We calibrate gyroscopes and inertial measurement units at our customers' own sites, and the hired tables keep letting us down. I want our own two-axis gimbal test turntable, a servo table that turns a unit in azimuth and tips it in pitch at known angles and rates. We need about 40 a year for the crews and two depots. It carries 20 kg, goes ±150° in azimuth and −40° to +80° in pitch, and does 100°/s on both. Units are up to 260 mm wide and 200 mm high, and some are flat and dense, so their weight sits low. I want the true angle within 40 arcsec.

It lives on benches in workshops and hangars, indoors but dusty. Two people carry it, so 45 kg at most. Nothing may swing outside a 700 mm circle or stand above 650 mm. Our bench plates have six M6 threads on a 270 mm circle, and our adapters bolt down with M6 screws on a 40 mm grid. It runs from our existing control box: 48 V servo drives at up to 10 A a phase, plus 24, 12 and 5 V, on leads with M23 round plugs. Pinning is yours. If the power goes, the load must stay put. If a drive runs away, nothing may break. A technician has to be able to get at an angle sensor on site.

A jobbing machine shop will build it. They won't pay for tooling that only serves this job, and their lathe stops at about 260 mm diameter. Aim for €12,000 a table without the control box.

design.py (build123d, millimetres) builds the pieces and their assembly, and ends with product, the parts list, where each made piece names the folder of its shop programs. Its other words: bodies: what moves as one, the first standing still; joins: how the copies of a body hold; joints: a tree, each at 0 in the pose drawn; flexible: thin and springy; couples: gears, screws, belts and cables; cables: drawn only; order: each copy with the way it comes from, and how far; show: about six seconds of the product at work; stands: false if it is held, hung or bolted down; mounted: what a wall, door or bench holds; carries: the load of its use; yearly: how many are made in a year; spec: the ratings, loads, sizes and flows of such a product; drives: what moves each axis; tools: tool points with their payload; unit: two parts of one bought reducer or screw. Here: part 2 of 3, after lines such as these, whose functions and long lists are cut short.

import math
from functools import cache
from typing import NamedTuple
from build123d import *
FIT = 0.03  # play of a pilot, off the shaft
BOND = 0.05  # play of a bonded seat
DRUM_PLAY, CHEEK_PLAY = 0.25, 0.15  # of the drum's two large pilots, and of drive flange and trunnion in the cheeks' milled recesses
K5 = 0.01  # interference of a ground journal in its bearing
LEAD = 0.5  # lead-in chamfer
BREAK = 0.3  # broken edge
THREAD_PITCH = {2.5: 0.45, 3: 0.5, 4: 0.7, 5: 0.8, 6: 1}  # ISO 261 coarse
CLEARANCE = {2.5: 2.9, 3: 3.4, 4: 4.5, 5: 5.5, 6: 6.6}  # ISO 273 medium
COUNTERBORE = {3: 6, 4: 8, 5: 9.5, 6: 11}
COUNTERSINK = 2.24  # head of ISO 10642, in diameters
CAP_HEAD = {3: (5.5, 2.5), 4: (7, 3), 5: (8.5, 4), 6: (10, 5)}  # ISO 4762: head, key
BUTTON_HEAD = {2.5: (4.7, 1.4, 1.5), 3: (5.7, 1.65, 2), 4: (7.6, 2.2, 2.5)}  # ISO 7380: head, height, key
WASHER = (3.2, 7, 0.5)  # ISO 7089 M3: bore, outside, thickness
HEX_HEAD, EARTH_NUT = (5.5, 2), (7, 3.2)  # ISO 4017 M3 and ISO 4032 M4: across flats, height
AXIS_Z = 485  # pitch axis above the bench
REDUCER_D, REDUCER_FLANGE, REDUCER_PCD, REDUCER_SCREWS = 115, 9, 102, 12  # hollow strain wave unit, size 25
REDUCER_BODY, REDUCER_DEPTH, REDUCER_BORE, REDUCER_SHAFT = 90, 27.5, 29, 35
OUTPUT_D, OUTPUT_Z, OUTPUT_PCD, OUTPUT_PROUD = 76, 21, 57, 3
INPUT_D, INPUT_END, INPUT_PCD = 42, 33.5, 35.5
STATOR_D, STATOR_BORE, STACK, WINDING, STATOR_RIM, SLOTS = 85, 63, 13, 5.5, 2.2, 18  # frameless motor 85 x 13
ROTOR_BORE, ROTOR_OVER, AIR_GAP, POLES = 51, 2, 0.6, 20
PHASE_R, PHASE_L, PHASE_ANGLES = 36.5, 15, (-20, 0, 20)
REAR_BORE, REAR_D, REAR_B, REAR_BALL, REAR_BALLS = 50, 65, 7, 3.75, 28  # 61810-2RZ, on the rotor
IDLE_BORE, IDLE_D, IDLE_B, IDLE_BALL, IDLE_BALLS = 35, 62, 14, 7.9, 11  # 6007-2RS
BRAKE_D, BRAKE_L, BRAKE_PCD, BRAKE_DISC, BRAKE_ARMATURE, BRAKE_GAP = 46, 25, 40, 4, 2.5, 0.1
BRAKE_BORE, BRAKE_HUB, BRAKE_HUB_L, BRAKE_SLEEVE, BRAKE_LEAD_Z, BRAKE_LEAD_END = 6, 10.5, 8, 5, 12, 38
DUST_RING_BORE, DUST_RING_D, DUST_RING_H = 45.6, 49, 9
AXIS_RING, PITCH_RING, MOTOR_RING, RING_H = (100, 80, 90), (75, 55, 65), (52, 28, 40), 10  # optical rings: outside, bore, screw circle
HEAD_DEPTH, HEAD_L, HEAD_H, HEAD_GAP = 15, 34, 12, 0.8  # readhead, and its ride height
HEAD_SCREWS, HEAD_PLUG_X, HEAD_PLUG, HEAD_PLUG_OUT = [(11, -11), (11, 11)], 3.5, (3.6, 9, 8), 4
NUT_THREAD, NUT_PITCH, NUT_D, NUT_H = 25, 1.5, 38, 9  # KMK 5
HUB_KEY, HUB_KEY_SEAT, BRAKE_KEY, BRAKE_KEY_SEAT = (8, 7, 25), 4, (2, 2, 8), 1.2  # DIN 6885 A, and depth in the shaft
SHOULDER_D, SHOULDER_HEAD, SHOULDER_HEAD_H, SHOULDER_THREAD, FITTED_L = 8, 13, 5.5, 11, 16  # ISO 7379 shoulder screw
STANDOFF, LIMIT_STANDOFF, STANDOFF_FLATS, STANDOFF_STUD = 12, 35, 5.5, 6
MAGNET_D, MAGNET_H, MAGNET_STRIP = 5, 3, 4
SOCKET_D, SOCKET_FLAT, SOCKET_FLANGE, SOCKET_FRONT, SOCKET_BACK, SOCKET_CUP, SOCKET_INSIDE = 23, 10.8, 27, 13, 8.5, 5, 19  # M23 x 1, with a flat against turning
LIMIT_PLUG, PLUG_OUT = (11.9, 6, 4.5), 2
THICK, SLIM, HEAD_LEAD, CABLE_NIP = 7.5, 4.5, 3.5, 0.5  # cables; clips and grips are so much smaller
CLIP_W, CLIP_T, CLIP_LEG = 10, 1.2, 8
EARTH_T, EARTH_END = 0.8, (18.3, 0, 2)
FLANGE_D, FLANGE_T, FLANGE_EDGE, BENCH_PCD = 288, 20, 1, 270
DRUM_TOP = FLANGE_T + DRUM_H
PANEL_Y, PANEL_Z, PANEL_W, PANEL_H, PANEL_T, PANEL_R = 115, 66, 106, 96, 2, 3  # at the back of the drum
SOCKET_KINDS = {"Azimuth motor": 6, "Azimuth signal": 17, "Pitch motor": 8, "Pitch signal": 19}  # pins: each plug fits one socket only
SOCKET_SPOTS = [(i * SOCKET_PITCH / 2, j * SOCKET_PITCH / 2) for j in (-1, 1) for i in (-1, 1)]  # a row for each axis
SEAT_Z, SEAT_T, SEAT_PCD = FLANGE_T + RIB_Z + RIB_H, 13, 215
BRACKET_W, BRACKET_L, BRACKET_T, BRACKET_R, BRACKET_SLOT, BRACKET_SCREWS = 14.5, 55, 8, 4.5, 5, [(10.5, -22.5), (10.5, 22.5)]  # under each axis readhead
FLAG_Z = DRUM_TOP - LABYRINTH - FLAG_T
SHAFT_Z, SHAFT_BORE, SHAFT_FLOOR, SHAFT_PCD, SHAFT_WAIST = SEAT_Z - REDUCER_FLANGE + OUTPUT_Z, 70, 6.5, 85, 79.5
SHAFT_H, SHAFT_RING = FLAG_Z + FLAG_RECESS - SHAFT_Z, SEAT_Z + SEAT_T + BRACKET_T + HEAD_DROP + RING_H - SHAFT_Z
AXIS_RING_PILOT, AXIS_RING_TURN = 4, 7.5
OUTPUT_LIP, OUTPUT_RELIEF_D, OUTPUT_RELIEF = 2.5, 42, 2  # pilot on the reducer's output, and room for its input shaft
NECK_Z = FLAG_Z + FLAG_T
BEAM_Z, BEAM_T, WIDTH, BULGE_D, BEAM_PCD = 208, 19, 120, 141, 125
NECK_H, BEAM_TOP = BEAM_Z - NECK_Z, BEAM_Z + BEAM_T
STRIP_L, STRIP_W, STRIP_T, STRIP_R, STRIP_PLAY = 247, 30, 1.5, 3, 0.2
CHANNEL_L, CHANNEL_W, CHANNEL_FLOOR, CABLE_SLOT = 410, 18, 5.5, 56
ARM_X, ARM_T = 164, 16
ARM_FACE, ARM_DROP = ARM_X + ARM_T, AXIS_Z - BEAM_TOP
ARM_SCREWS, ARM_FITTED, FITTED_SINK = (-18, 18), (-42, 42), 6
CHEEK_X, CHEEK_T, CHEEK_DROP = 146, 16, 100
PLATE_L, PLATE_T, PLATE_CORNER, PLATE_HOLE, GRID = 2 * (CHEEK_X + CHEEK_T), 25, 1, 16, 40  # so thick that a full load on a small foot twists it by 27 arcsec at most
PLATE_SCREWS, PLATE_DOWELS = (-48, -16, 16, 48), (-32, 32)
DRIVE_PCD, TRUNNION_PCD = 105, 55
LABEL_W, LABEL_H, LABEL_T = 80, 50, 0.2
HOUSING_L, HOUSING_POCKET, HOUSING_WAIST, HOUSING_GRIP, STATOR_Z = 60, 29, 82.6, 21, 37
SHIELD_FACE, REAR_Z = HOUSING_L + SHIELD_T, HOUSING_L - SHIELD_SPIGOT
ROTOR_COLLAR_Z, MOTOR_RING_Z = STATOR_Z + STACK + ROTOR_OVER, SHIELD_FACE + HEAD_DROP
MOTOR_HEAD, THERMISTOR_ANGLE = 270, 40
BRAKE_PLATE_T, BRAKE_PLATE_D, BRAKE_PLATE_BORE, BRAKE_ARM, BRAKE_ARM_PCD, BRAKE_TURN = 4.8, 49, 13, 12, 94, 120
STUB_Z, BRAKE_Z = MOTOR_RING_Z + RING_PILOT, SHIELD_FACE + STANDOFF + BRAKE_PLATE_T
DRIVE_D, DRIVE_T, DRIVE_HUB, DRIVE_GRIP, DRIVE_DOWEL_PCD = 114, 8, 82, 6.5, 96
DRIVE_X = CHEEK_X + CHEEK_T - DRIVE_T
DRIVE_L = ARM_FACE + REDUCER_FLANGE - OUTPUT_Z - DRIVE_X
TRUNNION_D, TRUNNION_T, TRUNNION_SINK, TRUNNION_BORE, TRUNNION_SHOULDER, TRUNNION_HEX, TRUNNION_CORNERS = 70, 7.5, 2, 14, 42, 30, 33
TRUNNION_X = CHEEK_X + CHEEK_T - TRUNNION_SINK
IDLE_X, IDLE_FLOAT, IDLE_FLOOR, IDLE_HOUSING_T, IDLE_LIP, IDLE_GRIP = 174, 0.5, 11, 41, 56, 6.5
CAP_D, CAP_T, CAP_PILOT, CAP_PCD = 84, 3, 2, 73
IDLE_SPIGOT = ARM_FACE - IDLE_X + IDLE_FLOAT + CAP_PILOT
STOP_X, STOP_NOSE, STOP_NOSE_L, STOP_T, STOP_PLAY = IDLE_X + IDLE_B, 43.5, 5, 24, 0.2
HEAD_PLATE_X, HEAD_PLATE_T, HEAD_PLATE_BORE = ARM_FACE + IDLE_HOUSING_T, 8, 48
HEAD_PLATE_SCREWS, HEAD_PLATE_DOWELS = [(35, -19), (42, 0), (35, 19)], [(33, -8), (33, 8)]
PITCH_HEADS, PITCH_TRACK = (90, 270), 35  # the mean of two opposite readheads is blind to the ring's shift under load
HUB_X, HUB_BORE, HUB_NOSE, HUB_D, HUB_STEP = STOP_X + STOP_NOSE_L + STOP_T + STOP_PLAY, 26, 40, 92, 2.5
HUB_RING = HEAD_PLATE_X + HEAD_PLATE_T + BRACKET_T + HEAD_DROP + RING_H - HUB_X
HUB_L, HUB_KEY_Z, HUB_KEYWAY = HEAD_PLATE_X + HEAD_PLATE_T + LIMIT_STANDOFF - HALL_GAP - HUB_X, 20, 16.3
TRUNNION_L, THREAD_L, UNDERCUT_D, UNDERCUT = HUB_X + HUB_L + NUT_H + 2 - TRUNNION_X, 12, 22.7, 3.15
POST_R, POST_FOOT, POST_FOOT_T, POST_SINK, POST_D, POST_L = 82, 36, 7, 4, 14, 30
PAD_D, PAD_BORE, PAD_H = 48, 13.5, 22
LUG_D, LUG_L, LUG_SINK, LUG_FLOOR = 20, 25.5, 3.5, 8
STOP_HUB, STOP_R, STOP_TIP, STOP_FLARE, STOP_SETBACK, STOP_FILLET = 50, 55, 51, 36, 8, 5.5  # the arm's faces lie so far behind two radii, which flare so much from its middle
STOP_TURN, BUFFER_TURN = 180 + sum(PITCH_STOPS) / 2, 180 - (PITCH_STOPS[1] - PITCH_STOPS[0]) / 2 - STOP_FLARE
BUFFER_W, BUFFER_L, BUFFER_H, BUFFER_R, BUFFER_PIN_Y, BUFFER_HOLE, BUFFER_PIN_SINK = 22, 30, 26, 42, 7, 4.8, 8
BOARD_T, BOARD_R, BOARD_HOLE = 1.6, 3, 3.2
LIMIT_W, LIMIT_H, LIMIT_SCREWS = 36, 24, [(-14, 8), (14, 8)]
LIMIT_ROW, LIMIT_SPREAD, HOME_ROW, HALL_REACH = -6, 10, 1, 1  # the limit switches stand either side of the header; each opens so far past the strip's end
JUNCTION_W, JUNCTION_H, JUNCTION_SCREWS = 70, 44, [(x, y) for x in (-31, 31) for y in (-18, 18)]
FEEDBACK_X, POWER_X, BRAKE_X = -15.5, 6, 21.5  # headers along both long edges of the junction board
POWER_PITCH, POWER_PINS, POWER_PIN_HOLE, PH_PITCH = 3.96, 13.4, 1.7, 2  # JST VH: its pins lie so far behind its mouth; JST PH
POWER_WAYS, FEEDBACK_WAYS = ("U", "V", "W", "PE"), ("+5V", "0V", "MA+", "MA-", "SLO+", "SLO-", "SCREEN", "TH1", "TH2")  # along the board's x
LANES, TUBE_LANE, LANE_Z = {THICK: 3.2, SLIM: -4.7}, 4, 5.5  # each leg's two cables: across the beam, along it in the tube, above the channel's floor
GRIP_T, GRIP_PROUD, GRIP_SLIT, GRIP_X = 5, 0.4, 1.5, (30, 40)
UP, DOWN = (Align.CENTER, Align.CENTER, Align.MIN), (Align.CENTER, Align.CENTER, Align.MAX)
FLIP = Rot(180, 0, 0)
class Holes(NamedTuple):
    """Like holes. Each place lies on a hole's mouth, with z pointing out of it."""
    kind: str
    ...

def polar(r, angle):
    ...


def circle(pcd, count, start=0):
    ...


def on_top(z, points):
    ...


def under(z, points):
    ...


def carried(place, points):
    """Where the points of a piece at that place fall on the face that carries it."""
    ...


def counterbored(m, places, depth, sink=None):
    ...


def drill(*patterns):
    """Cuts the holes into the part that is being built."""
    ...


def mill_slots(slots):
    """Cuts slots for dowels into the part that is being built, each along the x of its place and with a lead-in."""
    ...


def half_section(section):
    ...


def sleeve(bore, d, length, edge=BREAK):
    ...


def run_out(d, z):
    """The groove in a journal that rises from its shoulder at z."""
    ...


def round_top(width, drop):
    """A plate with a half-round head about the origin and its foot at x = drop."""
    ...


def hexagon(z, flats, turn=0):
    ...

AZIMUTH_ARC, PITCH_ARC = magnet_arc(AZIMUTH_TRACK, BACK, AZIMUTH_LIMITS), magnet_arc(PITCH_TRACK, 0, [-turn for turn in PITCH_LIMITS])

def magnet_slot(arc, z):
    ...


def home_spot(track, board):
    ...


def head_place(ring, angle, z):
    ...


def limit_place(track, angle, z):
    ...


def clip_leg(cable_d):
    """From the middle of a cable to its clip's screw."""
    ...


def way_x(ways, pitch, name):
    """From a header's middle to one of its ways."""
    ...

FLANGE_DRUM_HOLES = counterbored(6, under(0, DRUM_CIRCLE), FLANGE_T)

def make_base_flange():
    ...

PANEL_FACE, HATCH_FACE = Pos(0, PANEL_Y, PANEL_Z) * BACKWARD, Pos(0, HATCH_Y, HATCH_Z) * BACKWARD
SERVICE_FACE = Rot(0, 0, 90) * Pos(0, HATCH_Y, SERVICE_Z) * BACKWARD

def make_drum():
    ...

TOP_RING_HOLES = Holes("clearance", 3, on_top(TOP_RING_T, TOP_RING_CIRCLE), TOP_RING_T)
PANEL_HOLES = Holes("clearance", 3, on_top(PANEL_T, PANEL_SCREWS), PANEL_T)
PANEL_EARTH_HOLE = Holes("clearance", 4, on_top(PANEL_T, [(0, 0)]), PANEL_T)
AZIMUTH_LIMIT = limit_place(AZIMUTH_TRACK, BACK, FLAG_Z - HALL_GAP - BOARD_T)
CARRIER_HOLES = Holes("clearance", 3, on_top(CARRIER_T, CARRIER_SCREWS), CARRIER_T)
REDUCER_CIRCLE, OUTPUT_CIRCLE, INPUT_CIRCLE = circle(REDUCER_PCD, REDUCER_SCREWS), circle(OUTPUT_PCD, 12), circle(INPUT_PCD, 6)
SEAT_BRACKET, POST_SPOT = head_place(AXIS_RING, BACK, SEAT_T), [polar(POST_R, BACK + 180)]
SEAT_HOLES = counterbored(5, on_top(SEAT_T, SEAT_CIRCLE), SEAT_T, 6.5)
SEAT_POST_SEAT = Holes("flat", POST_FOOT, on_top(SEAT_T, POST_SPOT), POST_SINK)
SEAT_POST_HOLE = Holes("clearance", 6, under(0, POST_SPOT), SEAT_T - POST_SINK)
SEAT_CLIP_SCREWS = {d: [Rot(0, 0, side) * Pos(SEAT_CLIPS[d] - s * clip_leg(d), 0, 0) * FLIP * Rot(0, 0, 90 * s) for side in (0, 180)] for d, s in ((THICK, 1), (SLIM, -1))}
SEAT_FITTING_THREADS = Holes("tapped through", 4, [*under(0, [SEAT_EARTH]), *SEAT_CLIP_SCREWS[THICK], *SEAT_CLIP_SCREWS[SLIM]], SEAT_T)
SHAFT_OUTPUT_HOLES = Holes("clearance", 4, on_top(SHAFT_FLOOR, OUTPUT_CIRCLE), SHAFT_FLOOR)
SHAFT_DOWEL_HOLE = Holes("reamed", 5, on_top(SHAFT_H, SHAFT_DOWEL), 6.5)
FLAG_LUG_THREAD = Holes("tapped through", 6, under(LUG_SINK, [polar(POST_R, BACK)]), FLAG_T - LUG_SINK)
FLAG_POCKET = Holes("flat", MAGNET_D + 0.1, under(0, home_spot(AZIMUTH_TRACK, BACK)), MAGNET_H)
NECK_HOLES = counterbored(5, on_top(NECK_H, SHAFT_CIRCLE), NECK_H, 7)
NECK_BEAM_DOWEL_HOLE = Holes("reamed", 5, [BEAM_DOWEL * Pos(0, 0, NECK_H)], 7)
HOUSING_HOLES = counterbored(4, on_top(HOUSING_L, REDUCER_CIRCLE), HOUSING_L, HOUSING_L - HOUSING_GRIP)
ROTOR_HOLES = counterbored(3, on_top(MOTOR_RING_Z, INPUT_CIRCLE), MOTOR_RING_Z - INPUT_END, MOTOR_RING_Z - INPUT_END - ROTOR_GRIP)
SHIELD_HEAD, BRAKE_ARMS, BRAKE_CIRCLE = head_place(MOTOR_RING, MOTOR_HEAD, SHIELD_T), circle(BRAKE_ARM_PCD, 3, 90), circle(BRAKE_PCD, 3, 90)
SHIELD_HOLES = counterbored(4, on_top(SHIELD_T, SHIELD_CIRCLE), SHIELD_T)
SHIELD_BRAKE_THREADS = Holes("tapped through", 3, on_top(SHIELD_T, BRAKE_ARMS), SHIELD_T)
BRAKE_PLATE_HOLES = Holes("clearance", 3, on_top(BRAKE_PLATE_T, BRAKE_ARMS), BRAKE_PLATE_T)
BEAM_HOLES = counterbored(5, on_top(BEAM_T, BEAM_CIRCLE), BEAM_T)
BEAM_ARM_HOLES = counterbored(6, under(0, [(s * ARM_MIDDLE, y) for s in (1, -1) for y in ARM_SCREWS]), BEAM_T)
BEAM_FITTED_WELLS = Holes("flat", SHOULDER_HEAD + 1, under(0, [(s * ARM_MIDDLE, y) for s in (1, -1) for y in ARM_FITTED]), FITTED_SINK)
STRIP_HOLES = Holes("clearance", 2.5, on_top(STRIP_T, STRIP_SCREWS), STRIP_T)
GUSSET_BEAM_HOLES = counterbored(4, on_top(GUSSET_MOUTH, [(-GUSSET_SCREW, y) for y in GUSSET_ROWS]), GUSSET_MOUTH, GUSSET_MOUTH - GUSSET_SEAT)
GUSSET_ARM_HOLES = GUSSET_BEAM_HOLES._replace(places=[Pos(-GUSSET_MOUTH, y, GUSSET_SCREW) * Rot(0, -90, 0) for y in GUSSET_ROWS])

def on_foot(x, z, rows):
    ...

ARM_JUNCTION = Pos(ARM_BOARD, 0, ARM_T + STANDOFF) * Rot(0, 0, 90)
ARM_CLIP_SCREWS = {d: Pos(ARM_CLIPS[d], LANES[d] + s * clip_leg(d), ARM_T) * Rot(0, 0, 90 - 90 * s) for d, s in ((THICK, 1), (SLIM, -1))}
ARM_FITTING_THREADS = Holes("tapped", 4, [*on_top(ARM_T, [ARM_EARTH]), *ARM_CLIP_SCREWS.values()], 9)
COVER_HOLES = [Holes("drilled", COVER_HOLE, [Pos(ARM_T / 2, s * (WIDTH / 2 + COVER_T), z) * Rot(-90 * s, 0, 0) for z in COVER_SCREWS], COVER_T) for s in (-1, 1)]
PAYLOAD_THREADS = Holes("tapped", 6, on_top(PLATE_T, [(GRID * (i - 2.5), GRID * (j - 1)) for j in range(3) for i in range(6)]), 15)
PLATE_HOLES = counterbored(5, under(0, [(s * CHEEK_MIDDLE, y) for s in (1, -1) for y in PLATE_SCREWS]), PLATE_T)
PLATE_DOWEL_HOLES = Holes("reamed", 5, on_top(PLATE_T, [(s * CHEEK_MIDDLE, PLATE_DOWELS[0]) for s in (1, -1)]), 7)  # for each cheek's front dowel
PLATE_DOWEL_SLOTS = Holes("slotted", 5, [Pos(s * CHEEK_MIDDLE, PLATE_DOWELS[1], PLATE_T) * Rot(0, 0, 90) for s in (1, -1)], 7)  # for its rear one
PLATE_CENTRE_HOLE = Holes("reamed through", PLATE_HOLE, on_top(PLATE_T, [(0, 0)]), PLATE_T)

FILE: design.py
@cache
def make_payload_plate():
    with BuildPart() as plate:
        with BuildSketch():
            RectangleRounded(PLATE_L, WIDTH, PLATE_CORNER)
        extrude(amount=PLATE_T)
        drill(PAYLOAD_THREADS, PLATE_HOLES, PLATE_DOWEL_HOLES, PLATE_CENTRE_HOLE)
        mill_slots(PLATE_DOWEL_SLOTS)
    return plate.part


DRIVE_CIRCLE, DRIVE_DOWEL = circle(DRIVE_PCD, 8), [polar(DRIVE_DOWEL_PCD / 2, 22.5)]
TRUNNION_CIRCLE, TRUNNION_DOWELS = circle(TRUNNION_PCD, 8), [Rot(0, 0, 67.5 + side) * Pos(TRUNNION_PCD / 2, 0) for side in (0, 180)]
CHEEK_FOOT_THREADS = Holes("tapped", 5, on_foot(CHEEK_DROP, CHEEK_T / 2, PLATE_SCREWS), 12)
CHEEK_DOWEL_HOLES = Holes("reamed", 5, on_foot(CHEEK_DROP, CHEEK_T / 2, PLATE_DOWELS), 7)
DRIVE_CHEEK_HOLES = Holes("countersunk", 4, under(0, DRIVE_CIRCLE), CHEEK_T - DRIVE_T)
DRIVE_CHEEK_DOWEL_HOLE = Holes("reamed", 4, on_top(CHEEK_T - DRIVE_T, DRIVE_DOWEL), 5)
IDLE_CHEEK_HOLES = counterbored(5, under(0, TRUNNION_CIRCLE), CHEEK_T - TRUNNION_SINK)
IDLE_CHEEK_DOWEL_HOLE = Holes("reamed", 6, [TRUNNION_DOWELS[0] * Pos(0, 0, CHEEK_T - TRUNNION_SINK)], 10)
IDLE_CHEEK_DOWEL_SLOT = Holes("slotted", 6, [TRUNNION_DOWELS[1] * Pos(0, 0, CHEEK_T - TRUNNION_SINK)], 10)  # radial, so that both dowels still bear the stop's torque


def cheek(seat, depth, *patterns, slot=None):
    """About the pitch axis: x points down, z outward. The seat takes the flange that carries the cheek."""
    with BuildPart() as plate:
        extrude(round_top(WIDTH, CHEEK_DROP), CHEEK_T)
        revolve(half_section([(0, CHEEK_T - depth), (seat, CHEEK_T - depth), (seat, CHEEK_T - LEAD), (seat + 2 * LEAD, CHEEK_T), (0, CHEEK_T)]), mode=Mode.SUBTRACT)
        drill(CHEEK_FOOT_THREADS, CHEEK_DOWEL_HOLES, *patterns)
        if slot:
            mill_slots(slot)
    return plate.part


@cache
def make_drive_cheek():
    return cheek(DRIVE_D, DRIVE_T, DRIVE_CHEEK_HOLES, DRIVE_CHEEK_DOWEL_HOLE)


@cache
def make_idle_cheek():
    return cheek(TRUNNION_D, TRUNNION_SINK, IDLE_CHEEK_HOLES, IDLE_CHEEK_DOWEL_HOLE, slot=IDLE_CHEEK_DOWEL_SLOT)


DRIVE_SECTION = [(OUTPUT_RELIEF_D, 0, LEAD), (DRIVE_D - CHEEK_PLAY, 0, LEAD), (DRIVE_D - CHEEK_PLAY, DRIVE_T, BREAK), (DRIVE_HUB, DRIVE_T), (DRIVE_HUB, DRIVE_L + OUTPUT_LIP, LEAD),
                 (OUTPUT_D + FIT, DRIVE_L + OUTPUT_LIP, BREAK), (OUTPUT_D + FIT, DRIVE_L), (OUTPUT_RELIEF_D, DRIVE_L, LEAD)]
DRIVE_HOLES = counterbored(4, under(0, OUTPUT_CIRCLE), DRIVE_L, DRIVE_L - DRIVE_GRIP)
DRIVE_THREADS = Holes("tapped through", 4, under(0, DRIVE_CIRCLE), DRIVE_T)
DRIVE_DOWEL_HOLE = Holes("reamed", 4, under(0, DRIVE_DOWEL), 5)


@cache
def make_drive_flange():
    with BuildPart() as flange:
        revolve(half_section(DRIVE_SECTION))
        drill(DRIVE_HOLES, DRIVE_THREADS, DRIVE_DOWEL_HOLE)
    return flange.part


JOURNAL_Z, JOURNAL_END, HEX_END, UNDERCUT_Z = IDLE_X - TRUNNION_X, STOP_X - TRUNNION_X - 0.5, HUB_X - TRUNNION_X, TRUNNION_L - THREAD_L - UNDERCUT
TRUNNION_SECTION = [(TRUNNION_BORE, 0, LEAD), (TRUNNION_D - CHEEK_PLAY, 0, LEAD), (TRUNNION_D - CHEEK_PLAY, TRUNNION_T, LEAD), (TRUNNION_SHOULDER, TRUNNION_T), (TRUNNION_SHOULDER, JOURNAL_Z, BREAK),
                    (IDLE_BORE + K5, JOURNAL_Z), (IDLE_BORE + K5, JOURNAL_END, LEAD), (TRUNNION_CORNERS, JOURNAL_END), (TRUNNION_CORNERS, HEX_END, 1), (HUB_BORE - FIT, HEX_END),
                    (HUB_BORE - FIT, UNDERCUT_Z - 1), (NUT_THREAD, UNDERCUT_Z), (NUT_THREAD, TRUNNION_L, 1), (TRUNNION_BORE, TRUNNION_L, 1)]
TRUNNION_FLATS = hexagon(0, TRUNNION_HEX - BOND, STOP_TURN)
TRUNNION_KEYWAY = Pos(0, HUB_BORE / 2 - HUB_KEY_SEAT, HEX_END + HUB_KEY_Z) * Location(Plane((0, 0, 0), x_dir=(0, 0, 1), z_dir=(0, 1, 0)))
TRUNNION_THREADS = Holes("tapped through", 5, under(0, TRUNNION_CIRCLE), TRUNNION_T)
TRUNNION_DOWEL_HOLES = Holes("reamed through", 6, [place * FLIP for place in TRUNNION_DOWELS], TRUNNION_T)


@cache
def make_trunnion():  # journal k5 for the 6007, hexagon for the stop arm, then the encoder hub's own shoulder and seat, thread M25 x 1.5 for the lock nut
    with BuildPart() as trunnion:
        revolve(half_section(TRUNNION_SECTION))
        revolve(half_section(run_out(IDLE_BORE, JOURNAL_Z)), mode=Mode.SUBTRACT)
        revolve(half_section([(UNDERCUT_D, UNDERCUT_Z), (IDLE_BORE, UNDERCUT_Z), (IDLE_BORE, UNDERCUT_Z + UNDERCUT), (UNDERCUT_D, UNDERCUT_Z + UNDERCUT)]), mode=Mode.SUBTRACT)
        with BuildSketch(Plane.XY.offset(HEX_END)):
            Circle(TRUNNION_SHOULDER / 2)
            add(TRUNNION_FLATS, mode=Mode.SUBTRACT)
        extrude(amount=JOURNAL_END - HEX_END, mode=Mode.SUBTRACT)
        with BuildSketch(Plane(TRUNNION_KEYWAY)):
            SlotOverall(HUB_KEY[2], HUB_KEY[0])
        extrude(amount=HUB_KEY[1], mode=Mode.SUBTRACT)
        drill(TRUNNION_THREADS, TRUNNION_DOWEL_HOLES)
    return trunnion.part


IDLE_POCKET = STOP_X + IDLE_FLOAT - ARM_FACE
IDLE_SECTION = [(IDLE_D, -IDLE_SPIGOT, LEAD), (REDUCER_BODY - FIT, -IDLE_SPIGOT, LEAD), (REDUCER_BODY - FIT, 0), (REDUCER_D, 0, LEAD), (REDUCER_D, IDLE_HOUSING_T, LEAD),
                (IDLE_LIP, IDLE_HOUSING_T, LEAD), (IDLE_LIP, IDLE_POCKET, BREAK), (IDLE_D, IDLE_POCKET)]
CAP_CIRCLE, WEDGE_APEX = circle(CAP_PCD, 4, 45), (BUFFER_L - STOP_SETBACK) / math.sin(math.radians(BUFFER_TURN))
IDLE_BUFFERS = [Rot(0, 0, s * BUFFER_TURN) * Pos(BUFFER_R, s * (STOP_SETBACK - BUFFER_L), IDLE_FLOOR) * Rot(0, 0, 90 - 90 * s) for s in (1, -1)]
IDLE_HOLES = counterbored(4, on_top(IDLE_FLOOR, REDUCER_CIRCLE[2:-1]), IDLE_FLOOR, IDLE_FLOOR - IDLE_GRIP)
IDLE_WEDGE_HOLES = counterbored(4, on_top(IDLE_HOUSING_T, REDUCER_CIRCLE[-1:] + REDUCER_CIRCLE[:2]), IDLE_HOUSING_T, IDLE_HOUSING_T - IDLE_GRIP)
IDLE_PIN_HOLES = Holes("reamed", 5, [p * Pos(0, BUFFER_PIN_Y) for p in IDLE_BUFFERS], BUFFER_PIN_SINK + 0.5)
IDLE_PLATE_THREADS = Holes("tapped", 4, on_top(IDLE_HOUSING_T, HEAD_PLATE_SCREWS), 10)
IDLE_DOWEL_HOLES = Holes("reamed", 4, on_top(IDLE_HOUSING_T, HEAD_PLATE_DOWELS), 5)
IDLE_CAP_THREADS = Holes("tapped", 3, under(-IDLE_SPIGOT, CAP_CIRCLE), 8)


@cache
def make_idle_housing():  # the outer ring floats IDLE_FLOAT each way; the wedge below the axis backs both buffers
    x, y = polar(2 * REDUCER_D, BUFFER_TURN)
    with BuildPart() as housing:
        revolve(half_section(IDLE_SECTION))
        with BuildSketch(Plane.XY.offset(IDLE_FLOOR)):
            Circle(REDUCER_D)
            Polygon((WEDGE_APEX, 0), (WEDGE_APEX + x, -y), (WEDGE_APEX + x, y), align=None, mode=Mode.SUBTRACT)
        extrude(amount=IDLE_HOUSING_T, mode=Mode.SUBTRACT)
        drill(IDLE_HOLES, IDLE_WEDGE_HOLES, IDLE_PIN_HOLES, IDLE_PLATE_THREADS, IDLE_DOWEL_HOLES, IDLE_CAP_THREADS)
    return housing.part


CAP_SECTION = [(IDLE_LIP, -CAP_T, BREAK), (CAP_D, -CAP_T, BREAK), (CAP_D, 0, BREAK), (IDLE_D - 2 * FIT, 0), (IDLE_D - 2 * FIT, CAP_PILOT, LEAD), (IDLE_LIP, CAP_PILOT, BREAK)]
CAP_HOLES = Holes("countersunk", 3, under(-CAP_T, CAP_CIRCLE), CAP_T)


@cache
def make_bearing_cap():
    with BuildPart() as cap:
        revolve(half_section(CAP_SECTION))
        drill(CAP_HOLES)
    return cap.part


HUB_SECTION = [(HUB_BORE, 0, LEAD), (HUB_NOSE, 0, LEAD), (HUB_NOSE, HUB_RING - AXIS_RING_PILOT), (PITCH_RING[1] - FIT, HUB_RING - AXIS_RING_PILOT, LEAD), (PITCH_RING[1] - FIT, HUB_RING),
               (PITCH_RING[0], HUB_RING, BREAK), (PITCH_RING[0], HUB_RING + HUB_STEP), (HUB_D, HUB_RING + HUB_STEP, LEAD), (HUB_D, HUB_L, BREAK), (HUB_BORE, HUB_L, LEAD)]
HUB_RING_THREADS = Holes("tapped", 3, under(HUB_RING, circle(PITCH_RING[2], 6)), 6.5)
HUB_POCKET = FLAG_POCKET._replace(places=on_top(HUB_L, home_spot(PITCH_TRACK, 0)))


@cache
def make_encoder_hub():  # carries the ring and the pitch magnets, and no stop torque
    with BuildPart() as hub:
        revolve(half_section(HUB_SECTION))
        with BuildSketch():
            Rectangle(HUB_KEY[0], HUB_KEYWAY, align=(Align.CENTER, Align.MIN))
        extrude(amount=HUB_L, mode=Mode.SUBTRACT)
        extrude(magnet_slot(PITCH_ARC, HUB_L), MAGNET_H, dir=(0, 0, -1), mode=Mode.SUBTRACT)
        drill(HUB_RING_THREADS, HUB_POCKET)
    return hub.part


HEAD_PLATE_SECTION = sleeve(HEAD_PLATE_BORE, REDUCER_D, HEAD_PLATE_T, LEAD)
PLATE_BRACKETS, PITCH_LIMIT = [head_place(PITCH_RING, angle, HEAD_PLATE_T) for angle in PITCH_HEADS], limit_place(PITCH_TRACK, 0, HEAD_PLATE_T)
HEAD_PLATE_HOLES = counterbored(4, on_top(HEAD_PLATE_T, HEAD_PLATE_SCREWS), HEAD_PLATE_T)
HEAD_PLATE_DOWEL_HOLE = Holes("reamed through", 4, on_top(HEAD_PLATE_T, HEAD_PLATE_DOWELS[:1]), HEAD_PLATE_T)
HEAD_PLATE_DOWEL_SLOT = Holes("slotted", 4, [Pos(*HEAD_PLATE_DOWELS[1], HEAD_PLATE_T) * Rot(0, 0, 90)], HEAD_PLATE_T)
HEAD_PLATE_THREADS = Holes("tapped through", 3, on_top(HEAD_PLATE_T, [*carried(PITCH_LIMIT, LIMIT_SCREWS), *[p for b in PLATE_BRACKETS for p in carried(b, BRACKET_SCREWS)]]), HEAD_PLATE_T)


@cache
def make_readhead_plate():  # carries both pitch readheads and the limit board, and shuts the stop's room
    with BuildPart() as plate:
        revolve(half_section(HEAD_PLATE_SECTION))
        drill(HEAD_PLATE_HOLES, HEAD_PLATE_DOWEL_HOLE, HEAD_PLATE_THREADS)
        mill_slots(HEAD_PLATE_DOWEL_SLOT)
    return plate.part


BRACKET_THREADS = Holes("tapped through", 3, on_top(BRACKET_T, HEAD_SCREWS), BRACKET_T)


def bracket_outline():
    with BuildSketch() as outline:
        with Locations((HEAD_DEPTH - BRACKET_W / 2, 0)):
            RectangleRounded(BRACKET_W, BRACKET_L, BRACKET_R)
    return outline.sketch


@cache
def make_readhead_bracket():  # the slots set the ride height against a shim; a spanner reaches their screws from the side
    with BuildPart() as bracket:
        extrude(bracket_outline(), BRACKET_T)
        with BuildSketch():
            with Locations(*BRACKET_SCREWS):
                SlotOverall(BRACKET_SLOT, CLEARANCE[3])
        extrude(amount=BRACKET_T, mode=Mode.SUBTRACT)
        drill(BRACKET_THREADS)
    return bracket.part


# ================================================================ stops and boards
LUG_SECTION = [(CLEARANCE[6], 0), (LUG_D - BOND, 0, BREAK), (LUG_D - BOND, LUG_L, LEAD), (COUNTERBORE[6], LUG_L), (COUNTERBORE[6], LUG_FLOOR), (CLEARANCE[6], LUG_FLOOR)]


@cache
def make_stop_lug():  # sunk in its seat, so that its screw takes no shear
    with BuildPart() as lug:
        revolve(half_section(LUG_SECTION))
    return lug.part


POST_SECTION = [(0, 0), (POST_FOOT - BOND, 0, LEAD), (POST_FOOT - BOND, POST_FOOT_T, LEAD), (POST_D, POST_FOOT_T), (POST_D, POST_L, 1), (0, POST_L)]
POST_THREAD = Holes("tapped", 6, under(0, [(0, 0)]), 13)


@cache
def make_stop_post():  # serves both ends of the travel; its broad foot is sunk in the bearing seat, and no steel of it reaches the lug
    with BuildPart() as post:
        revolve(half_section(POST_SECTION))
        drill(POST_THREAD)
    return post.part


PAD_SECTION = sleeve(PAD_BORE, PAD_D, PAD_H, LEAD)


@cache
def make_stop_pad():  # polyurethane, 90 Shore A
    with BuildPart() as pad:
        revolve(half_section(PAD_SECTION))
    return pad.part


def stop_arm_outline(radius=STOP_FILLET):
    root, slope = STOP_SETBACK / math.sin(math.radians(STOP_FLARE)), math.tan(math.radians(STOP_FLARE))
    with BuildSketch() as outline:
        Polygon((root, 0), *[(STOP_TIP, s * slope * (STOP_TIP - root)) for s in (-1, 1)], align=None)
        Circle(STOP_R, mode=Mode.INTERSECT)
        Circle(STOP_HUB / 2)
        fillet([v for v in outline.vertices() if v.X > root and abs(math.hypot(v.X, v.Y) - STOP_HUB / 2) < 0.01], radius)
    return outline.sketch


@cache
def make_stop_arm():  # bonded on the trunnion's hexagon; its nose keeps the bearing's inner ring
    with BuildPart() as arm:
        extrude(Pos(0, 0, STOP_NOSE_L) * stop_arm_outline(), STOP_T, dir=(0, 0, 1))
        Cylinder(STOP_NOSE / 2, STOP_NOSE_L, align=UP)
        extrude(hexagon(0, TRUNNION_HEX), STOP_NOSE_L + STOP_T, mode=Mode.SUBTRACT)
        Cone(TRUNNION_HEX / 2 + 1, TRUNNION_HEX / 2 - 1, 2, align=UP, mode=Mode.SUBTRACT)
    return arm.part


BUFFER_PIN_HOLE = Holes("drilled", BUFFER_HOLE, on_top(BUFFER_H, [(0, BUFFER_PIN_Y)]), BUFFER_H)


@cache
def make_pitch_buffer():  # polyurethane, 90 Shore A; it stands on the wedge's flank, and the pin only keeps it there
    with BuildPart() as buffer:
        Box(BUFFER_W, BUFFER_L, BUFFER_H, align=(Align.CENTER, Align.MIN, Align.MIN))
        drill(BUFFER_PIN_HOLE)
    return buffer.part


def board(width, height, screws, pins=()):
    with BuildPart() as plate:
        with BuildSketch():
            RectangleRounded(width, height, BOARD_R)
            with Locations(*screws):
                Circle(BOARD_HOLE / 2, mode=Mode.SUBTRACT)
            for pin in pins:
                with Locations(pin):
                    Circle(POWER_PIN_HOLE / 2, mode=Mode.SUBTRACT)
        extrude(amount=BOARD_T)
    return plate.part


@cache
def make_limit_board():  # three Hall switches; those of the limits conduct in the working range, so that any break reads as a limit
    return board(LIMIT_W, LIMIT_H, LIMIT_SCREWS)


@cache
def make_junction_board():  # where the leads of the pitch motor, its readhead and the brake meet the harness
    return board(JUNCTION_W, JUNCTION_H, JUNCTION_SCREWS, [(POWER_X + way_x(POWER_WAYS, POWER_PITCH, name), s * (JUNCTION_H / 2 - POWER_PINS)) for s in (1, -1) for name in POWER_WAYS])


# ================================================================ bought pieces
@cache
def make_reducer_housing():
    top, pocket = OUTPUT_Z - OUTPUT_PROUD, OUTPUT_D + 0.9
    with BuildPart() as housing:
        revolve(half_section([(REDUCER_SHAFT + 0.9, -REDUCER_DEPTH), (REDUCER_BODY, -REDUCER_DEPTH, 0.8), (REDUCER_BODY, 0), (REDUCER_D, 0), (REDUCER_D, REDUCER_FLANGE),
                              (REDUCER_BODY, REDUCER_FLANGE), (REDUCER_BODY, top, 0.8), (pocket, top), (pocket, 2), (REDUCER_SHAFT + 0.9, 2)]))
        drill(Holes("clearance", 4, on_top(REDUCER_FLANGE, REDUCER_CIRCLE), REDUCER_FLANGE))
    return housing.part


OUTPUT_THREADS = Holes("tapped through", 4, on_top(OUTPUT_Z, OUTPUT_CIRCLE), 6)
INPUT_THREADS = Holes("tapped through", 3, under(-INPUT_END, INPUT_CIRCLE), 4.5)


@cache
def make_reducer_output():
    with BuildPart() as output:
        revolve(half_section([(REDUCER_SHAFT + 0.9, 2.3), (OUTPUT_D, 2.3, LEAD), (OUTPUT_D, OUTPUT_Z, LEAD), (REDUCER_SHAFT + 5, OUTPUT_Z), (REDUCER_SHAFT + 5, OUTPUT_Z - 1), (REDUCER_SHAFT + 0.9, OUTPUT_Z - 1)]))
        drill(OUTPUT_THREADS)
    return output.part


@cache
def make_reducer_input():
    with BuildPart() as shaft:
        revolve(half_section([(REDUCER_BORE, -INPUT_END), (INPUT_D, -INPUT_END, LEAD), (INPUT_D, -REDUCER_DEPTH - 0.4), (REDUCER_SHAFT, -REDUCER_DEPTH - 0.4),
                              (REDUCER_SHAFT, OUTPUT_Z + 1, LEAD), (REDUCER_BORE, OUTPUT_Z + 1, LEAD)]))
        drill(INPUT_THREADS)
    return shaft.part


@cache
def make_stator_stack():
    with BuildPart() as stack:
        with BuildSketch():
            Circle(STATOR_D / 2)
            Circle(STATOR_BORE / 2, mode=Mode.SUBTRACT)
            with PolarLocations(STATOR_BORE / 2, SLOTS, 10):  # slot mouths between the teeth
                Rectangle(2.4, 1.2, mode=Mode.SUBTRACT)
        extrude(amount=STACK)
    return stack.part


@cache
def make_stator_windings():
    outer, inner, edge = STATOR_D - 2 * STATOR_RIM, STATOR_BORE + 2.6, 0.3 * WINDING
    with BuildPart() as windings:
        for face, way in ((0, -1), (STACK, 1)):
            revolve(half_section([(inner, face), (outer, face), (outer, face + way * WINDING, edge), (inner, face + way * WINDING, edge)]))
            with Locations((0, 0, face + way * WINDING)), PolarLocations(PHASE_R, SLOTS, 10):  # between the coils
                Box(10, 1, 1.5 * WINDING, mode=Mode.SUBTRACT)
    return windings.part


@cache
def make_stator_leads():
    with BuildPart() as leads:
        with Locations(*on_top(STACK + WINDING, [polar(PHASE_R, a) for a in PHASE_ANGLES])):
            Cylinder(1, PHASE_L, align=UP)
        with Locations(*on_top(STACK + WINDING, [polar(PHASE_R, THERMISTOR_ANGLE)])):  # sleeve of the thermistor's pair
            Cylinder(0.8, PHASE_L, align=UP)
    return leads.part


@cache
def make_rotor():
    with BuildPart() as rotor:
        with BuildSketch(Plane.XY.offset(-ROTOR_OVER)):
            Circle(STATOR_BORE / 2 - AIR_GAP)
            Circle(ROTOR_BORE / 2, mode=Mode.SUBTRACT)
            with PolarLocations(STATOR_BORE / 2 - AIR_GAP, POLES):  # between the magnets
                Rectangle(6, 0.5, mode=Mode.SUBTRACT)
        extrude(amount=STACK + 2 * ROTOR_OVER)
    return rotor.part


@cache
def make_bearing_ring(bore, d, width, ball, outer):
    pitch = (bore + d) / 2
    with BuildPart() as ring:
        revolve(half_section(sleeve(*((pitch + 0.6 * ball, d) if outer else (bore, pitch - 0.6 * ball)), width, 0.05 * width)))
        with Locations((0, 0, width / 2)):
            Torus(pitch / 2, 0.52 * ball, mode=Mode.SUBTRACT)
        if outer:  # a seal on each side
            with Locations((0, 0, 0.09 * width), (0, 0, 0.91 * width)):
                Cylinder(pitch / 2 + 0.4 * ball, 0.06 * width)
                Cylinder(pitch / 2 - 0.3 * ball + 0.1, 0.06 * width, mode=Mode.SUBTRACT)
    return ring.part


@cache
def make_bearing_balls(bore, d, width, ball, count):
    pitch = (bore + d) / 2
    with BuildPart() as balls:
        with BuildSketch(Plane.XZ):  # the cage
            with Locations((pitch / 2, width / 2 + 0.2 * ball)):
                Rectangle(0.35 * ball, 0.8 * ball)
        revolve(axis=Axis.Z)
        with Locations((0, 0, width / 2)), PolarLocations(pitch / 2, count):
            Sphere(ball / 2)
    return balls.part


BRAKE_COIL_Z = BRAKE_DISC + BRAKE_ARMATURE + BRAKE_GAP


@cache
def make_brake_body():
    with BuildPart() as body:
        revolve(half_section([(BRAKE_HUB + 1, BRAKE_COIL_Z), (BRAKE_D, BRAKE_COIL_Z), (BRAKE_D, BRAKE_L, LEAD), (BRAKE_HUB + 1, BRAKE_L)]))
        with Locations(*BRAKE_CIRCLE):
            Cylinder(BRAKE_SLEEVE / 2, BRAKE_COIL_Z + 1, align=UP)
            Cylinder(1.6, BRAKE_L, align=UP, mode=Mode.SUBTRACT)
        with Locations(Pos(0, -BRAKE_D / 2 + 1, BRAKE_LEAD_Z) * Rot(90, 0, 0)):  # sleeve of the two leads
            Cylinder(1.5, BRAKE_LEAD_END - BRAKE_D / 2 + 1, align=UP)
    return body.part


@cache
def make_brake_armature():
    with BuildPart() as armature:
        with BuildSketch(Plane.XY.offset(BRAKE_DISC)):
            Circle(BRAKE_D / 2 - 0.5)
            Circle(BRAKE_HUB / 2 + 0.5, mode=Mode.SUBTRACT)
            with Locations(*BRAKE_CIRCLE):
                Circle(BRAKE_SLEEVE / 2 + 0.2, mode=Mode.SUBTRACT)
        extrude(amount=BRAKE_ARMATURE)
    return armature.part


@cache
def make_brake_disc():
    with BuildPart() as disc:
        Cylinder((BRAKE_PCD - BRAKE_SLEEVE) / 2 - 1, BRAKE_DISC, align=UP)
        Cylinder(BRAKE_HUB / 2, BRAKE_HUB_L, align=UP)
        Cylinder(BRAKE_BORE / 2, BRAKE_HUB_L, align=UP, mode=Mode.SUBTRACT)
        Box(BRAKE_KEY[0], BRAKE_BORE / 2 + 1, BRAKE_HUB_L, align=(Align.CENTER, Align.MIN, Align.MIN), mode=Mode.SUBTRACT)
    return disc.part


@cache
def make_brake_dust_ring():  # stretched over the brake's body, it keeps the linings' dust off the motor's scale
    with BuildPart() as ring:
        Cylinder(DUST_RING_D / 2, DUST_RING_H, align=UP)
        Hole(DUST_RING_BORE / 2)
    return ring.part


def ring_holes(ring):
    return counterbored(3, on_top(RING_H, circle(ring[2], 6)), RING_H)


@cache
def make_encoder_ring(ring):
    with BuildPart() as scale_ring:
        revolve(half_section([(ring[1], 0, LEAD), (ring[0], 0), (ring[0], RING_H), (ring[1], RING_H, LEAD)]))
        drill(ring_holes(ring))
    return scale_ring.part


HEAD_HOLES = counterbored(3, on_top(HEAD_H, HEAD_SCREWS), HEAD_H)
HEAD_PLUG_BACK = (HEAD_PLUG_X, HEAD_L / 2 + HEAD_PLUG_OUT, HEAD_H / 2)


@cache
def make_readhead_plug():  # its contacts are left out
    with BuildPart() as plug:
        with Locations(HEAD_PLUG_BACK):
            Box(*HEAD_PLUG, align=(Align.CENTER, Align.MAX, Align.CENTER))
        chamfer(plug.edges().filter_by(Axis.Y).group_by(Axis.Z)[-1], 0.8)  # key
    return plug.part


@cache
def make_readhead():
    plug = make_readhead_plug()
    with BuildPart() as head:
        Box(HEAD_DEPTH, HEAD_L, HEAD_H, align=(Align.MIN, Align.CENTER, Align.MIN))
        chamfer(head.edges().filter_by(Axis.Z), 1)
        add(plug, mode=Mode.SUBTRACT)
        drill(HEAD_HOLES)
    return head.part


@cache
def make_limit_magnet(arc):  # cut to length and laid into its slot, south pole out
    r, start, end = arc
    with BuildPart() as strip:
        with BuildSketch(Plane.XZ.rotated((0, 0, start))):
            with Locations((r, 0)):
                Rectangle(MAGNET_STRIP, MAGNET_H, align=(Align.CENTER, Align.MIN))
        revolve(axis=Axis.Z, revolution_arc=end - start)
    return strip.part


@cache
def make_lock_nut():
    with BuildPart() as nut:
        revolve(half_section([(NUT_THREAD, 0), (NUT_D, 0, 1.5), (NUT_D, NUT_H, LEAD), (NUT_THREAD, NUT_H)]))
        with PolarLocations(NUT_D / 2, 4):
            Box(4, 5, NUT_H, align=UP, mode=Mode.SUBTRACT)
    return nut.part


@cache
def make_key(key):
    with BuildPart() as bar:
        with BuildSketch():
            SlotOverall(key[2], key[0])
        extrude(amount=key[1])
    return bar.part


@cache
def make_cap_screw(m, length):
    head, key = CAP_HEAD[m]
    with BuildPart() as screw:
        revolve(half_section([(0, -length), (m, -length, 0.12 * m), (m, 0), (head, 0), (head, m, 0.1 * m), (0, m)]))
        extrude(hexagon(m, key), -0.55 * m, mode=Mode.SUBTRACT)
    return screw.part


@cache
def make_button_screw(m, length):
    head, height, key = BUTTON_HEAD[m]
    with BuildPart() as screw:
        with BuildSketch(Plane.XZ):
            with BuildLine():
                Polyline((0.2 * head, height), (0, height), (0, -length), (0.38 * m, -length), (m / 2, 0.12 * m - length), (m / 2, 0), (head / 2, 0), (head / 2, 0.15 * height))
                RadiusArc((0.2 * head, height), (head / 2, 0.15 * height), 0.6 * head)
            make_face()
        revolve(axis=Axis.Z)
        extrude(hexagon(height, key), -0.6 * height, mode=Mode.SUBTRACT)
    return screw.part


@cache
def make_countersunk_screw(m, length):
    head = COUNTERSINK * m
    with BuildPart() as screw:
        revolve(half_section([(0, -length), (m, -length, 0.1 * m), (m, (m - head) / 2), (head, 0), (0, 0)]))
        extrude(hexagon(0, BUTTON_HEAD[m][2]), -0.44 * m, mode=Mode.SUBTRACT)
    return screw.part


@cache
def make_shoulder_screw(length):  # stands on its shoulder
    with BuildPart() as screw:
        revolve(half_section([(0, -SHOULDER_THREAD), (6, -SHOULDER_THREAD, 0.6), (6, -2.6), (4.6, -2.6), (4.6, 0), (SHOULDER_D - FIT, 0, 0.2), (SHOULDER_D - FIT, length),
                              (SHOULDER_HEAD, length), (SHOULDER_HEAD, length + SHOULDER_HEAD_H, LEAD), (0, length + SHOULDER_HEAD_H)]))
        extrude(hexagon(length + SHOULDER_HEAD_H, 4), -3.3, mode=Mode.SUBTRACT)
    return screw.part


def hexagon_bar(flats, height):
    """Starts the part that is being built with a hexagon whose corners are chamfered."""
    revolve(half_section([(0, 0), (1.16 * flats, 0, 0.08 * flats), (1.16 * flats, height, 0.08 * flats), (0, height)]))
    extrude(hexagon(0, flats), height, mode=Mode.INTERSECT)


@cache
def make_standoff(length):
    undercut = 1.5 * THREAD_PITCH[3]
    with BuildPart() as standoff:
        Cylinder(0.59 * STANDOFF_FLATS, length, align=UP)
        chamfer(standoff.edges().filter_by(GeomType.CIRCLE), 0.08 * STANDOFF_FLATS)
        extrude(hexagon(0, STANDOFF_FLATS, 30), length, mode=Mode.INTERSECT)
        revolve(half_section([(0, -STANDOFF_STUD), (3, -STANDOFF_STUD, BREAK), (3, -undercut), (2.35, -undercut), (2.35, 0), (0, 0)]))
        drill(Holes("tapped through", 3, on_top(length, [(0, 0)]), STANDOFF_STUD))
    return standoff.part

@cache
def make_hex_screw(m, length):
    with BuildPart() as screw:
        hexagon_bar(*HEX_HEAD)
        revolve(half_section([(0, -length), (m, -length, 0.12 * m), (m, 0), (0, 0)]))
    return screw.part


@cache
def make_earth_nut():
    with BuildPart() as nut:
        hexagon_bar(*EARTH_NUT)
        Hole(2)
    return nut.part


@cache
def make_pin(d, length, edge):  # dowels and magnets
    with BuildPart() as pin:
        Cylinder(d / 2, length, align=UP)
        chamfer(pin.edges().filter_by(GeomType.CIRCLE), edge)
    return pin.part


@cache
def make_washer():
    bore, d, thickness = WASHER
    with BuildPart() as washer:
        Cylinder(d / 2, thickness, align=UP)
        Hole(bore / 2)
    return washer.part


@cache
def make_socket_shell():
    with BuildPart() as shell:
        revolve(half_section([(SOCKET_INSIDE, -SOCKET_BACK), (SOCKET_D, -SOCKET_BACK), (SOCKET_D, -2.5), (SOCKET_FLANGE, -2.5), (SOCKET_FLANGE, 0), (SOCKET_D, 0),
                              (SOCKET_D, SOCKET_FRONT, 0.4), (SOCKET_INSIDE, SOCKET_FRONT)]))
        with Locations((SOCKET_FLAT, 0)):
            Box(SOCKET_D, SOCKET_D, SOCKET_FRONT, align=(Align.MIN, Align.CENTER, Align.MIN), mode=Mode.SUBTRACT)
        with Locations((0, SOCKET_INSIDE / 2)):  # slot for the plug's key
            Box(2.2, 1.2, SOCKET_FRONT, align=UP, mode=Mode.SUBTRACT)
    return shell.part


def socket_pins(kind):
    count = SOCKET_KINDS[kind]
    return (circle(12, count), 2) if "motor" in kind else (circle(14.5, min(count - 6, 12), 90) + circle(7.5, 6) + [(0, 0)] * (count > 18), 1)


@cache
def make_socket_insert(kind):
    spots, pin = socket_pins(kind)
    with BuildPart() as insert:
        with BuildSketch(Plane.XY.offset(-SOCKET_BACK)):
            Circle(SOCKET_INSIDE / 2)
            with Locations(*spots):
                Circle(pin / 2, mode=Mode.SUBTRACT)
        extrude(amount=SOCKET_BACK + 1)
    return insert.part


@cache
def make_socket_pins(kind):
    spots, pin = socket_pins(kind)
    with BuildPart() as pins:
        with Locations(*on_top(-SOCKET_BACK - SOCKET_CUP, spots)):
            Cylinder(pin / 2, SOCKET_BACK + SOCKET_CUP + SOCKET_FRONT - 2, align=UP)
    return pins.part


@cache
def make_socket_nut():
    with BuildPart() as nut:
        extrude(hexagon(PANEL_T, SOCKET_FLANGE), 2)
        Hole(SOCKET_D / 2)
    return nut.part


@cache
def make_header(size):  # its mouth lies on y = 0 and looks along +y; its pins and its plug's contacts are left out
    width, depth, height = size
    with BuildPart() as header:
        Box(width, depth, height, align=(Align.CENTER, Align.MAX, Align.MIN))
        add(make_plug(size), mode=Mode.SUBTRACT)
    return header.part


@cache
def make_plug(size):
    width, depth, height = size
    with BuildPart() as plug:
        with Locations((0, PLUG_OUT, 0.6)):
            Box(width - 1.2, PLUG_OUT + 0.65 * depth, height - 1.2, align=(Align.CENTER, Align.MAX, Align.MIN))
            Box(1.2, PLUG_OUT + 0.5 * depth, height - 0.6, align=(Align.CENTER, Align.MAX, Align.MIN))  # key
    return plug.part


@cache
def make_cable_clip(cable_d):
    d = cable_d - CABLE_NIP
    r, bend, end = (d + CLIP_T) / 2, 1 + CLIP_T / 2, d / 2 + CLIP_LEG + CLIP_W / 2
    middle, upper = d / 2 + CLIP_T, 1.5 * CLIP_T + 0.2
    fall = math.degrees(math.asin((middle - upper - bend) / (r + bend)))
    knee = polar(r + bend, fall)[0]
    with BuildPart() as clip:
        with BuildLine(Plane.XZ) as path:
            Line((end, CLIP_T / 2), (0, CLIP_T / 2))
            CenterArc((0, middle), r, -90, -270 - fall)
            CenterArc((knee, upper + bend), bend, 180 - fall, 90 + fall)
            Line((knee, upper), (end, upper))
        with BuildSketch(Plane((end, 0, CLIP_T / 2), x_dir=(0, 1, 0), z_dir=(-1, 0, 0))):
            Rectangle(CLIP_W, CLIP_T)
        sweep(path=path.line)
        with Locations((d / 2 + CLIP_LEG, 0)):
            Cylinder(2.2, 10, mode=Mode.SUBTRACT)
    return clip.part


@cache
def make_earth_terminal():
    with BuildPart() as terminal:
        with BuildSketch():
            Circle(4.25)
            Rectangle(8, 3.4, align=(Align.MIN, Align.CENTER))
            Circle(2.15, mode=Mode.SUBTRACT)
        extrude(amount=EARTH_T)
        with BuildSketch(Plane.YZ.offset(7)):  # crimped barrel
            with Locations(EARTH_END[1:]):
                Circle(EARTH_END[2])
        extrude(amount=EARTH_END[0] - 7)
    return terminal.part


@cache
def make_warning_label():
    with BuildPart() as label:
        with BuildSketch():
            RectangleRounded(LABEL_H, LABEL_W, 1)
        extrude(amount=LABEL_T)
    return label.part


# ================================================================ where everything sits
def up(z):
    return Pos(0, 0, z)


def at(frames, places, lift=0):
    """Places of a piece, or the seats of the screws in its holes, on each of the frames."""
    if isinstance(places, Holes):
        places = [p * up(-places.sink) for p in places.places]
    return [frame * p * up(lift) for frame in (frames if isinstance(frames, list) else [frames]) for p in (places if isinstance(places, list) else [places])]


HERE, SIDES = Location(), [Location(), Rot(0, 0, 180)]  # right, left
RIGHT, LEFT = [side * up(AXIS_Z) * Rot(0, 90, 0) for side in SIDES]  # along the pitch axis: x points down, z outward
DRUM, SEAT, SHAFT, FLAG, NECK, BEAM = map(up, (FLANGE_T, SEAT_Z, SHAFT_Z, FLAG_Z, NECK_Z, BEAM_Z))
PANEL, CARRIER, SERVICE, PLATE = DRUM * PANEL_FACE, DRUM * HATCH_FACE, DRUM * SERVICE_FACE, up(AXIS_Z - CHEEK_DROP - PLATE_T)
ARMS, CHEEKS = at([RIGHT, LEFT], up(ARM_X)), at([RIGHT, LEFT], up(CHEEK_X))
GUSSETS, COVERS = at(SIDES, Pos(ARM_X, 0, BEAM_TOP)), at(SIDES, Pos(ARM_X, 0, BEAM_Z))
MOTORS = [up(SEAT_Z - REDUCER_FLANGE) * Rot(0, 0, 90) * FLIP, RIGHT * up(ARM_FACE + REDUCER_FLANGE)]  # azimuth, pitch: z toward the motor's rear
REDUCERS, STATORS, SHIELDS = at(MOTORS, FLIP), at(MOTORS, up(STATOR_Z)), at(MOTORS, up(HOUSING_L))
MOTOR_RINGS = at(MOTORS, up(MOTOR_RING_Z) * Rot(0, 0, 30))
STUB, BRAKE_PLATE, BRAKE = MOTORS[1] * up(STUB_Z), MOTORS[1] * up(SHIELD_FACE + STANDOFF), MOTORS[1] * up(BRAKE_Z) * Rot(0, 0, BRAKE_TURN)
DRIVE, TRUNNION, IDLE, HUB = RIGHT * up(DRIVE_X), LEFT * up(TRUNNION_X), LEFT * up(ARM_FACE), LEFT * up(HUB_X)
CAP, STOP_ARM, HEAD_PLATE = IDLE * up(-IDLE_SPIGOT), LEFT * up(STOP_X) * Rot(0, 0, STOP_TURN), LEFT * up(HEAD_PLATE_X)
AXIS_RINGS = [SHAFT * up(SHAFT_RING) * Rot(0, 0, AXIS_RING_TURN) * FLIP, HUB * up(HUB_RING) * FLIP]
BRACKETS = [SEAT * SEAT_BRACKET, *at(HEAD_PLATE, PLATE_BRACKETS)]
HEADS = [*at(BRACKETS, up(BRACKET_T)), *at(SHIELDS, SHIELD_HEAD)]  # azimuth axis, pitch axis twice, azimuth motor, pitch motor
LIMITS, JUNCTION = [AZIMUTH_LIMIT, HEAD_PLATE * PITCH_LIMIT * up(LIMIT_STANDOFF + BOARD_T) * Rot(0, 180, 0)], ARMS[0] * ARM_JUNCTION
POST, LUG, BUFFERS = SEAT * SEAT_POST_SEAT.places[0] * up(-POST_SINK), FLAG * FLAG_LUG_THREAD.places[0], at(IDLE, IDLE_BUFFERS)
SOCKETS = dict(zip(SOCKET_KINDS, at(PANEL, on_top(0, SOCKET_SPOTS))))
CLIP_SEATS = {d: at(SEAT, SEAT_CLIP_SCREWS[d]) + at(ARMS, ARM_CLIP_SCREWS[d]) for d in LANES}
CLIPS = {d: at(seats, Rot(0, 0, 90) * Pos(-clip_leg(d), 0, 0)) for d, seats in CLIP_SEATS.items()}
GRIPS = at(SIDES, [Pos(x, 0, BEAM_Z + CHANNEL_FLOOR) * Location(Plane.YZ) for x in GRIP_X])
EARTHS = [SEAT * SEAT_FITTING_THREADS.places[0] * Rot(0, 0, 180), ARMS[0] * ARM_FITTING_THREADS.places[0] * Rot(0, 0, -90),  # on spots that are masked from the anodising
          PANEL * FLIP, PANEL * FLIP * up(EARTH_T) * Rot(0, 0, 180)]
LIMIT_HEADERS = at(LIMITS, Pos(0, LIMIT_ROW - LIMIT_PLUG[2] / 2, -LIMIT_PLUG[1]) * Rot(-90, 0, 0))
POWER_HEADERS, FEEDBACK_HEADERS, BRAKE_HEADERS = [at(JUNCTION, [Pos(x, -JUNCTION_H / 2, BOARD_T) * Rot(0, 0, 180), Pos(x, JUNCTION_H / 2, BOARD_T)]) for x in (POWER_X, FEEDBACK_X, BRAKE_X)]

PLACES = {
    "Drum screw": at(HERE, FLANGE_DRUM_HOLES),
    "Top ring screw": at(up(DRUM_TOP), TOP_RING_HOLES),
    "Panel screw": at(PANEL, PANEL_HOLES),
    "Carrier screw": at([CARRIER, SERVICE], CARRIER_HOLES),
    "Seat screw": at(SEAT, SEAT_HOLES),
    "Output screw": at(SHAFT, SHAFT_OUTPUT_HOLES),
    "Neck screw": at(NECK, NECK_HOLES),
    "Beam screw": at(BEAM, BEAM_HOLES),
    "Strip screw": at(up(BEAM_TOP - STRIP_T), STRIP_HOLES),
    "Gusset foot screw": at(GUSSETS, GUSSET_BEAM_HOLES),
    "Gusset back screw": at(GUSSETS, GUSSET_ARM_HOLES),
    "Upright screw": at(BEAM, BEAM_ARM_HOLES),
    "Fitted screw": at(BEAM, BEAM_FITTED_WELLS, -FITTED_SINK - FITTED_L),
    "Cover screw": [p for cover in COVERS for holes in COVER_HOLES for p in at(cover, holes)],
    "Plate screw": at(PLATE, PLATE_HOLES),
    "Drive cheek screw": at(CHEEKS[0], DRIVE_CHEEK_HOLES),
    "Idle cheek screw": at(CHEEKS[1], IDLE_CHEEK_HOLES),
    "Drive flange screw": at(DRIVE, DRIVE_HOLES),
    "Idle housing screw": at(IDLE, IDLE_HOLES) + at(IDLE, IDLE_WEDGE_HOLES),
    "Readhead plate screw": at(HEAD_PLATE, HEAD_PLATE_HOLES),
    "Cap screw": at(CAP, CAP_HOLES),
    "Bracket washer": at(BRACKETS, on_top(BRACKET_T, BRACKET_SCREWS)),
    "Bracket screw": at(BRACKETS, on_top(BRACKET_T, BRACKET_SCREWS), WASHER[2]),
    "Reducer screw": at(MOTORS, HOUSING_HOLES),
    "Rotor screw": at(MOTORS, ROTOR_HOLES),
    "Shield screw": at(SHIELDS, SHIELD_HOLES),
    "Motor ring screw": at(MOTOR_RINGS, ring_holes(MOTOR_RING)),
    "Axis ring screw": at(AXIS_RINGS[0], ring_holes(AXIS_RING)) + at(AXIS_RINGS[1], ring_holes(PITCH_RING)),
    "Readhead screw": at(HEADS, HEAD_HOLES),
    "Brake standoff": at(SHIELDS[1], SHIELD_BRAKE_THREADS),
    "Brake plate screw": at(BRAKE_PLATE, BRAKE_PLATE_HOLES),
    "Brake washer": at(BRAKE, on_top(BRAKE_L, BRAKE_CIRCLE)),
    "Brake screw": at(BRAKE, on_top(BRAKE_L, BRAKE_CIRCLE), WASHER[2]),
    "Lug screw": at(LUG, up(LUG_FLOOR)),
    "Post screw": at(SEAT, SEAT_POST_HOLE),
    "Magnet": at(FLAG, FLAG_POCKET, -MAGNET_H) + at(HUB, HUB_POCKET, -MAGNET_H),
    "Limit standoff": at(HEAD_PLATE * PITCH_LIMIT, on_top(0, LIMIT_SCREWS)),
    "Limit board screw": at(LIMITS[0], on_top(BOARD_T, LIMIT_SCREWS)) + at(LIMITS[1], under(0, LIMIT_SCREWS)),
    "Junction standoff": at(JUNCTION, on_top(-STANDOFF, JUNCTION_SCREWS)),
    "Junction board screw": at(JUNCTION, on_top(BOARD_T, JUNCTION_SCREWS)),
    "Clip screw": at(CLIP_SEATS[THICK] + CLIP_SEATS[SLIM], up(2 * CLIP_T + 0.2)),
    "Earth screw": at(EARTHS[:2], up(EARTH_T)) + at(PANEL, PANEL_EARTH_HOLE),
    "Earth nut": at(EARTHS[3], up(EARTH_T)),
    "Shaft dowel": at(SHAFT, SHAFT_DOWEL_HOLE, -5),
    "Neck dowel": at(NECK, NECK_BEAM_DOWEL_HOLE, -6),
    "Plate dowel": at(CHEEKS, CHEEK_DOWEL_HOLES, -6),
    "Cheek dowel": at(CHEEKS[0], DRIVE_CHEEK_DOWEL_HOLE, -4),
    "Trunnion dowel": at(TRUNNION, TRUNNION_DOWEL_HOLES, -7),
    "Readhead plate dowel": at(IDLE, IDLE_DOWEL_HOLES, -4),
    "Buffer pin": at(IDLE, IDLE_PIN_HOLES, -BUFFER_PIN_SINK),
    "Warning label": at(CHEEKS, FLIP),
}
REAR, IDLER = (REAR_BORE, REAR_D, REAR_B, REAR_BALL), (IDLE_BORE, IDLE_D, IDLE_B, IDLE_BALL)

if __name__ == "__main__":
    assembly = Compound(children=[
        HERE * make_base_flange(),  # Base flange-1
        DRUM * make_drum(),  # Drum-1
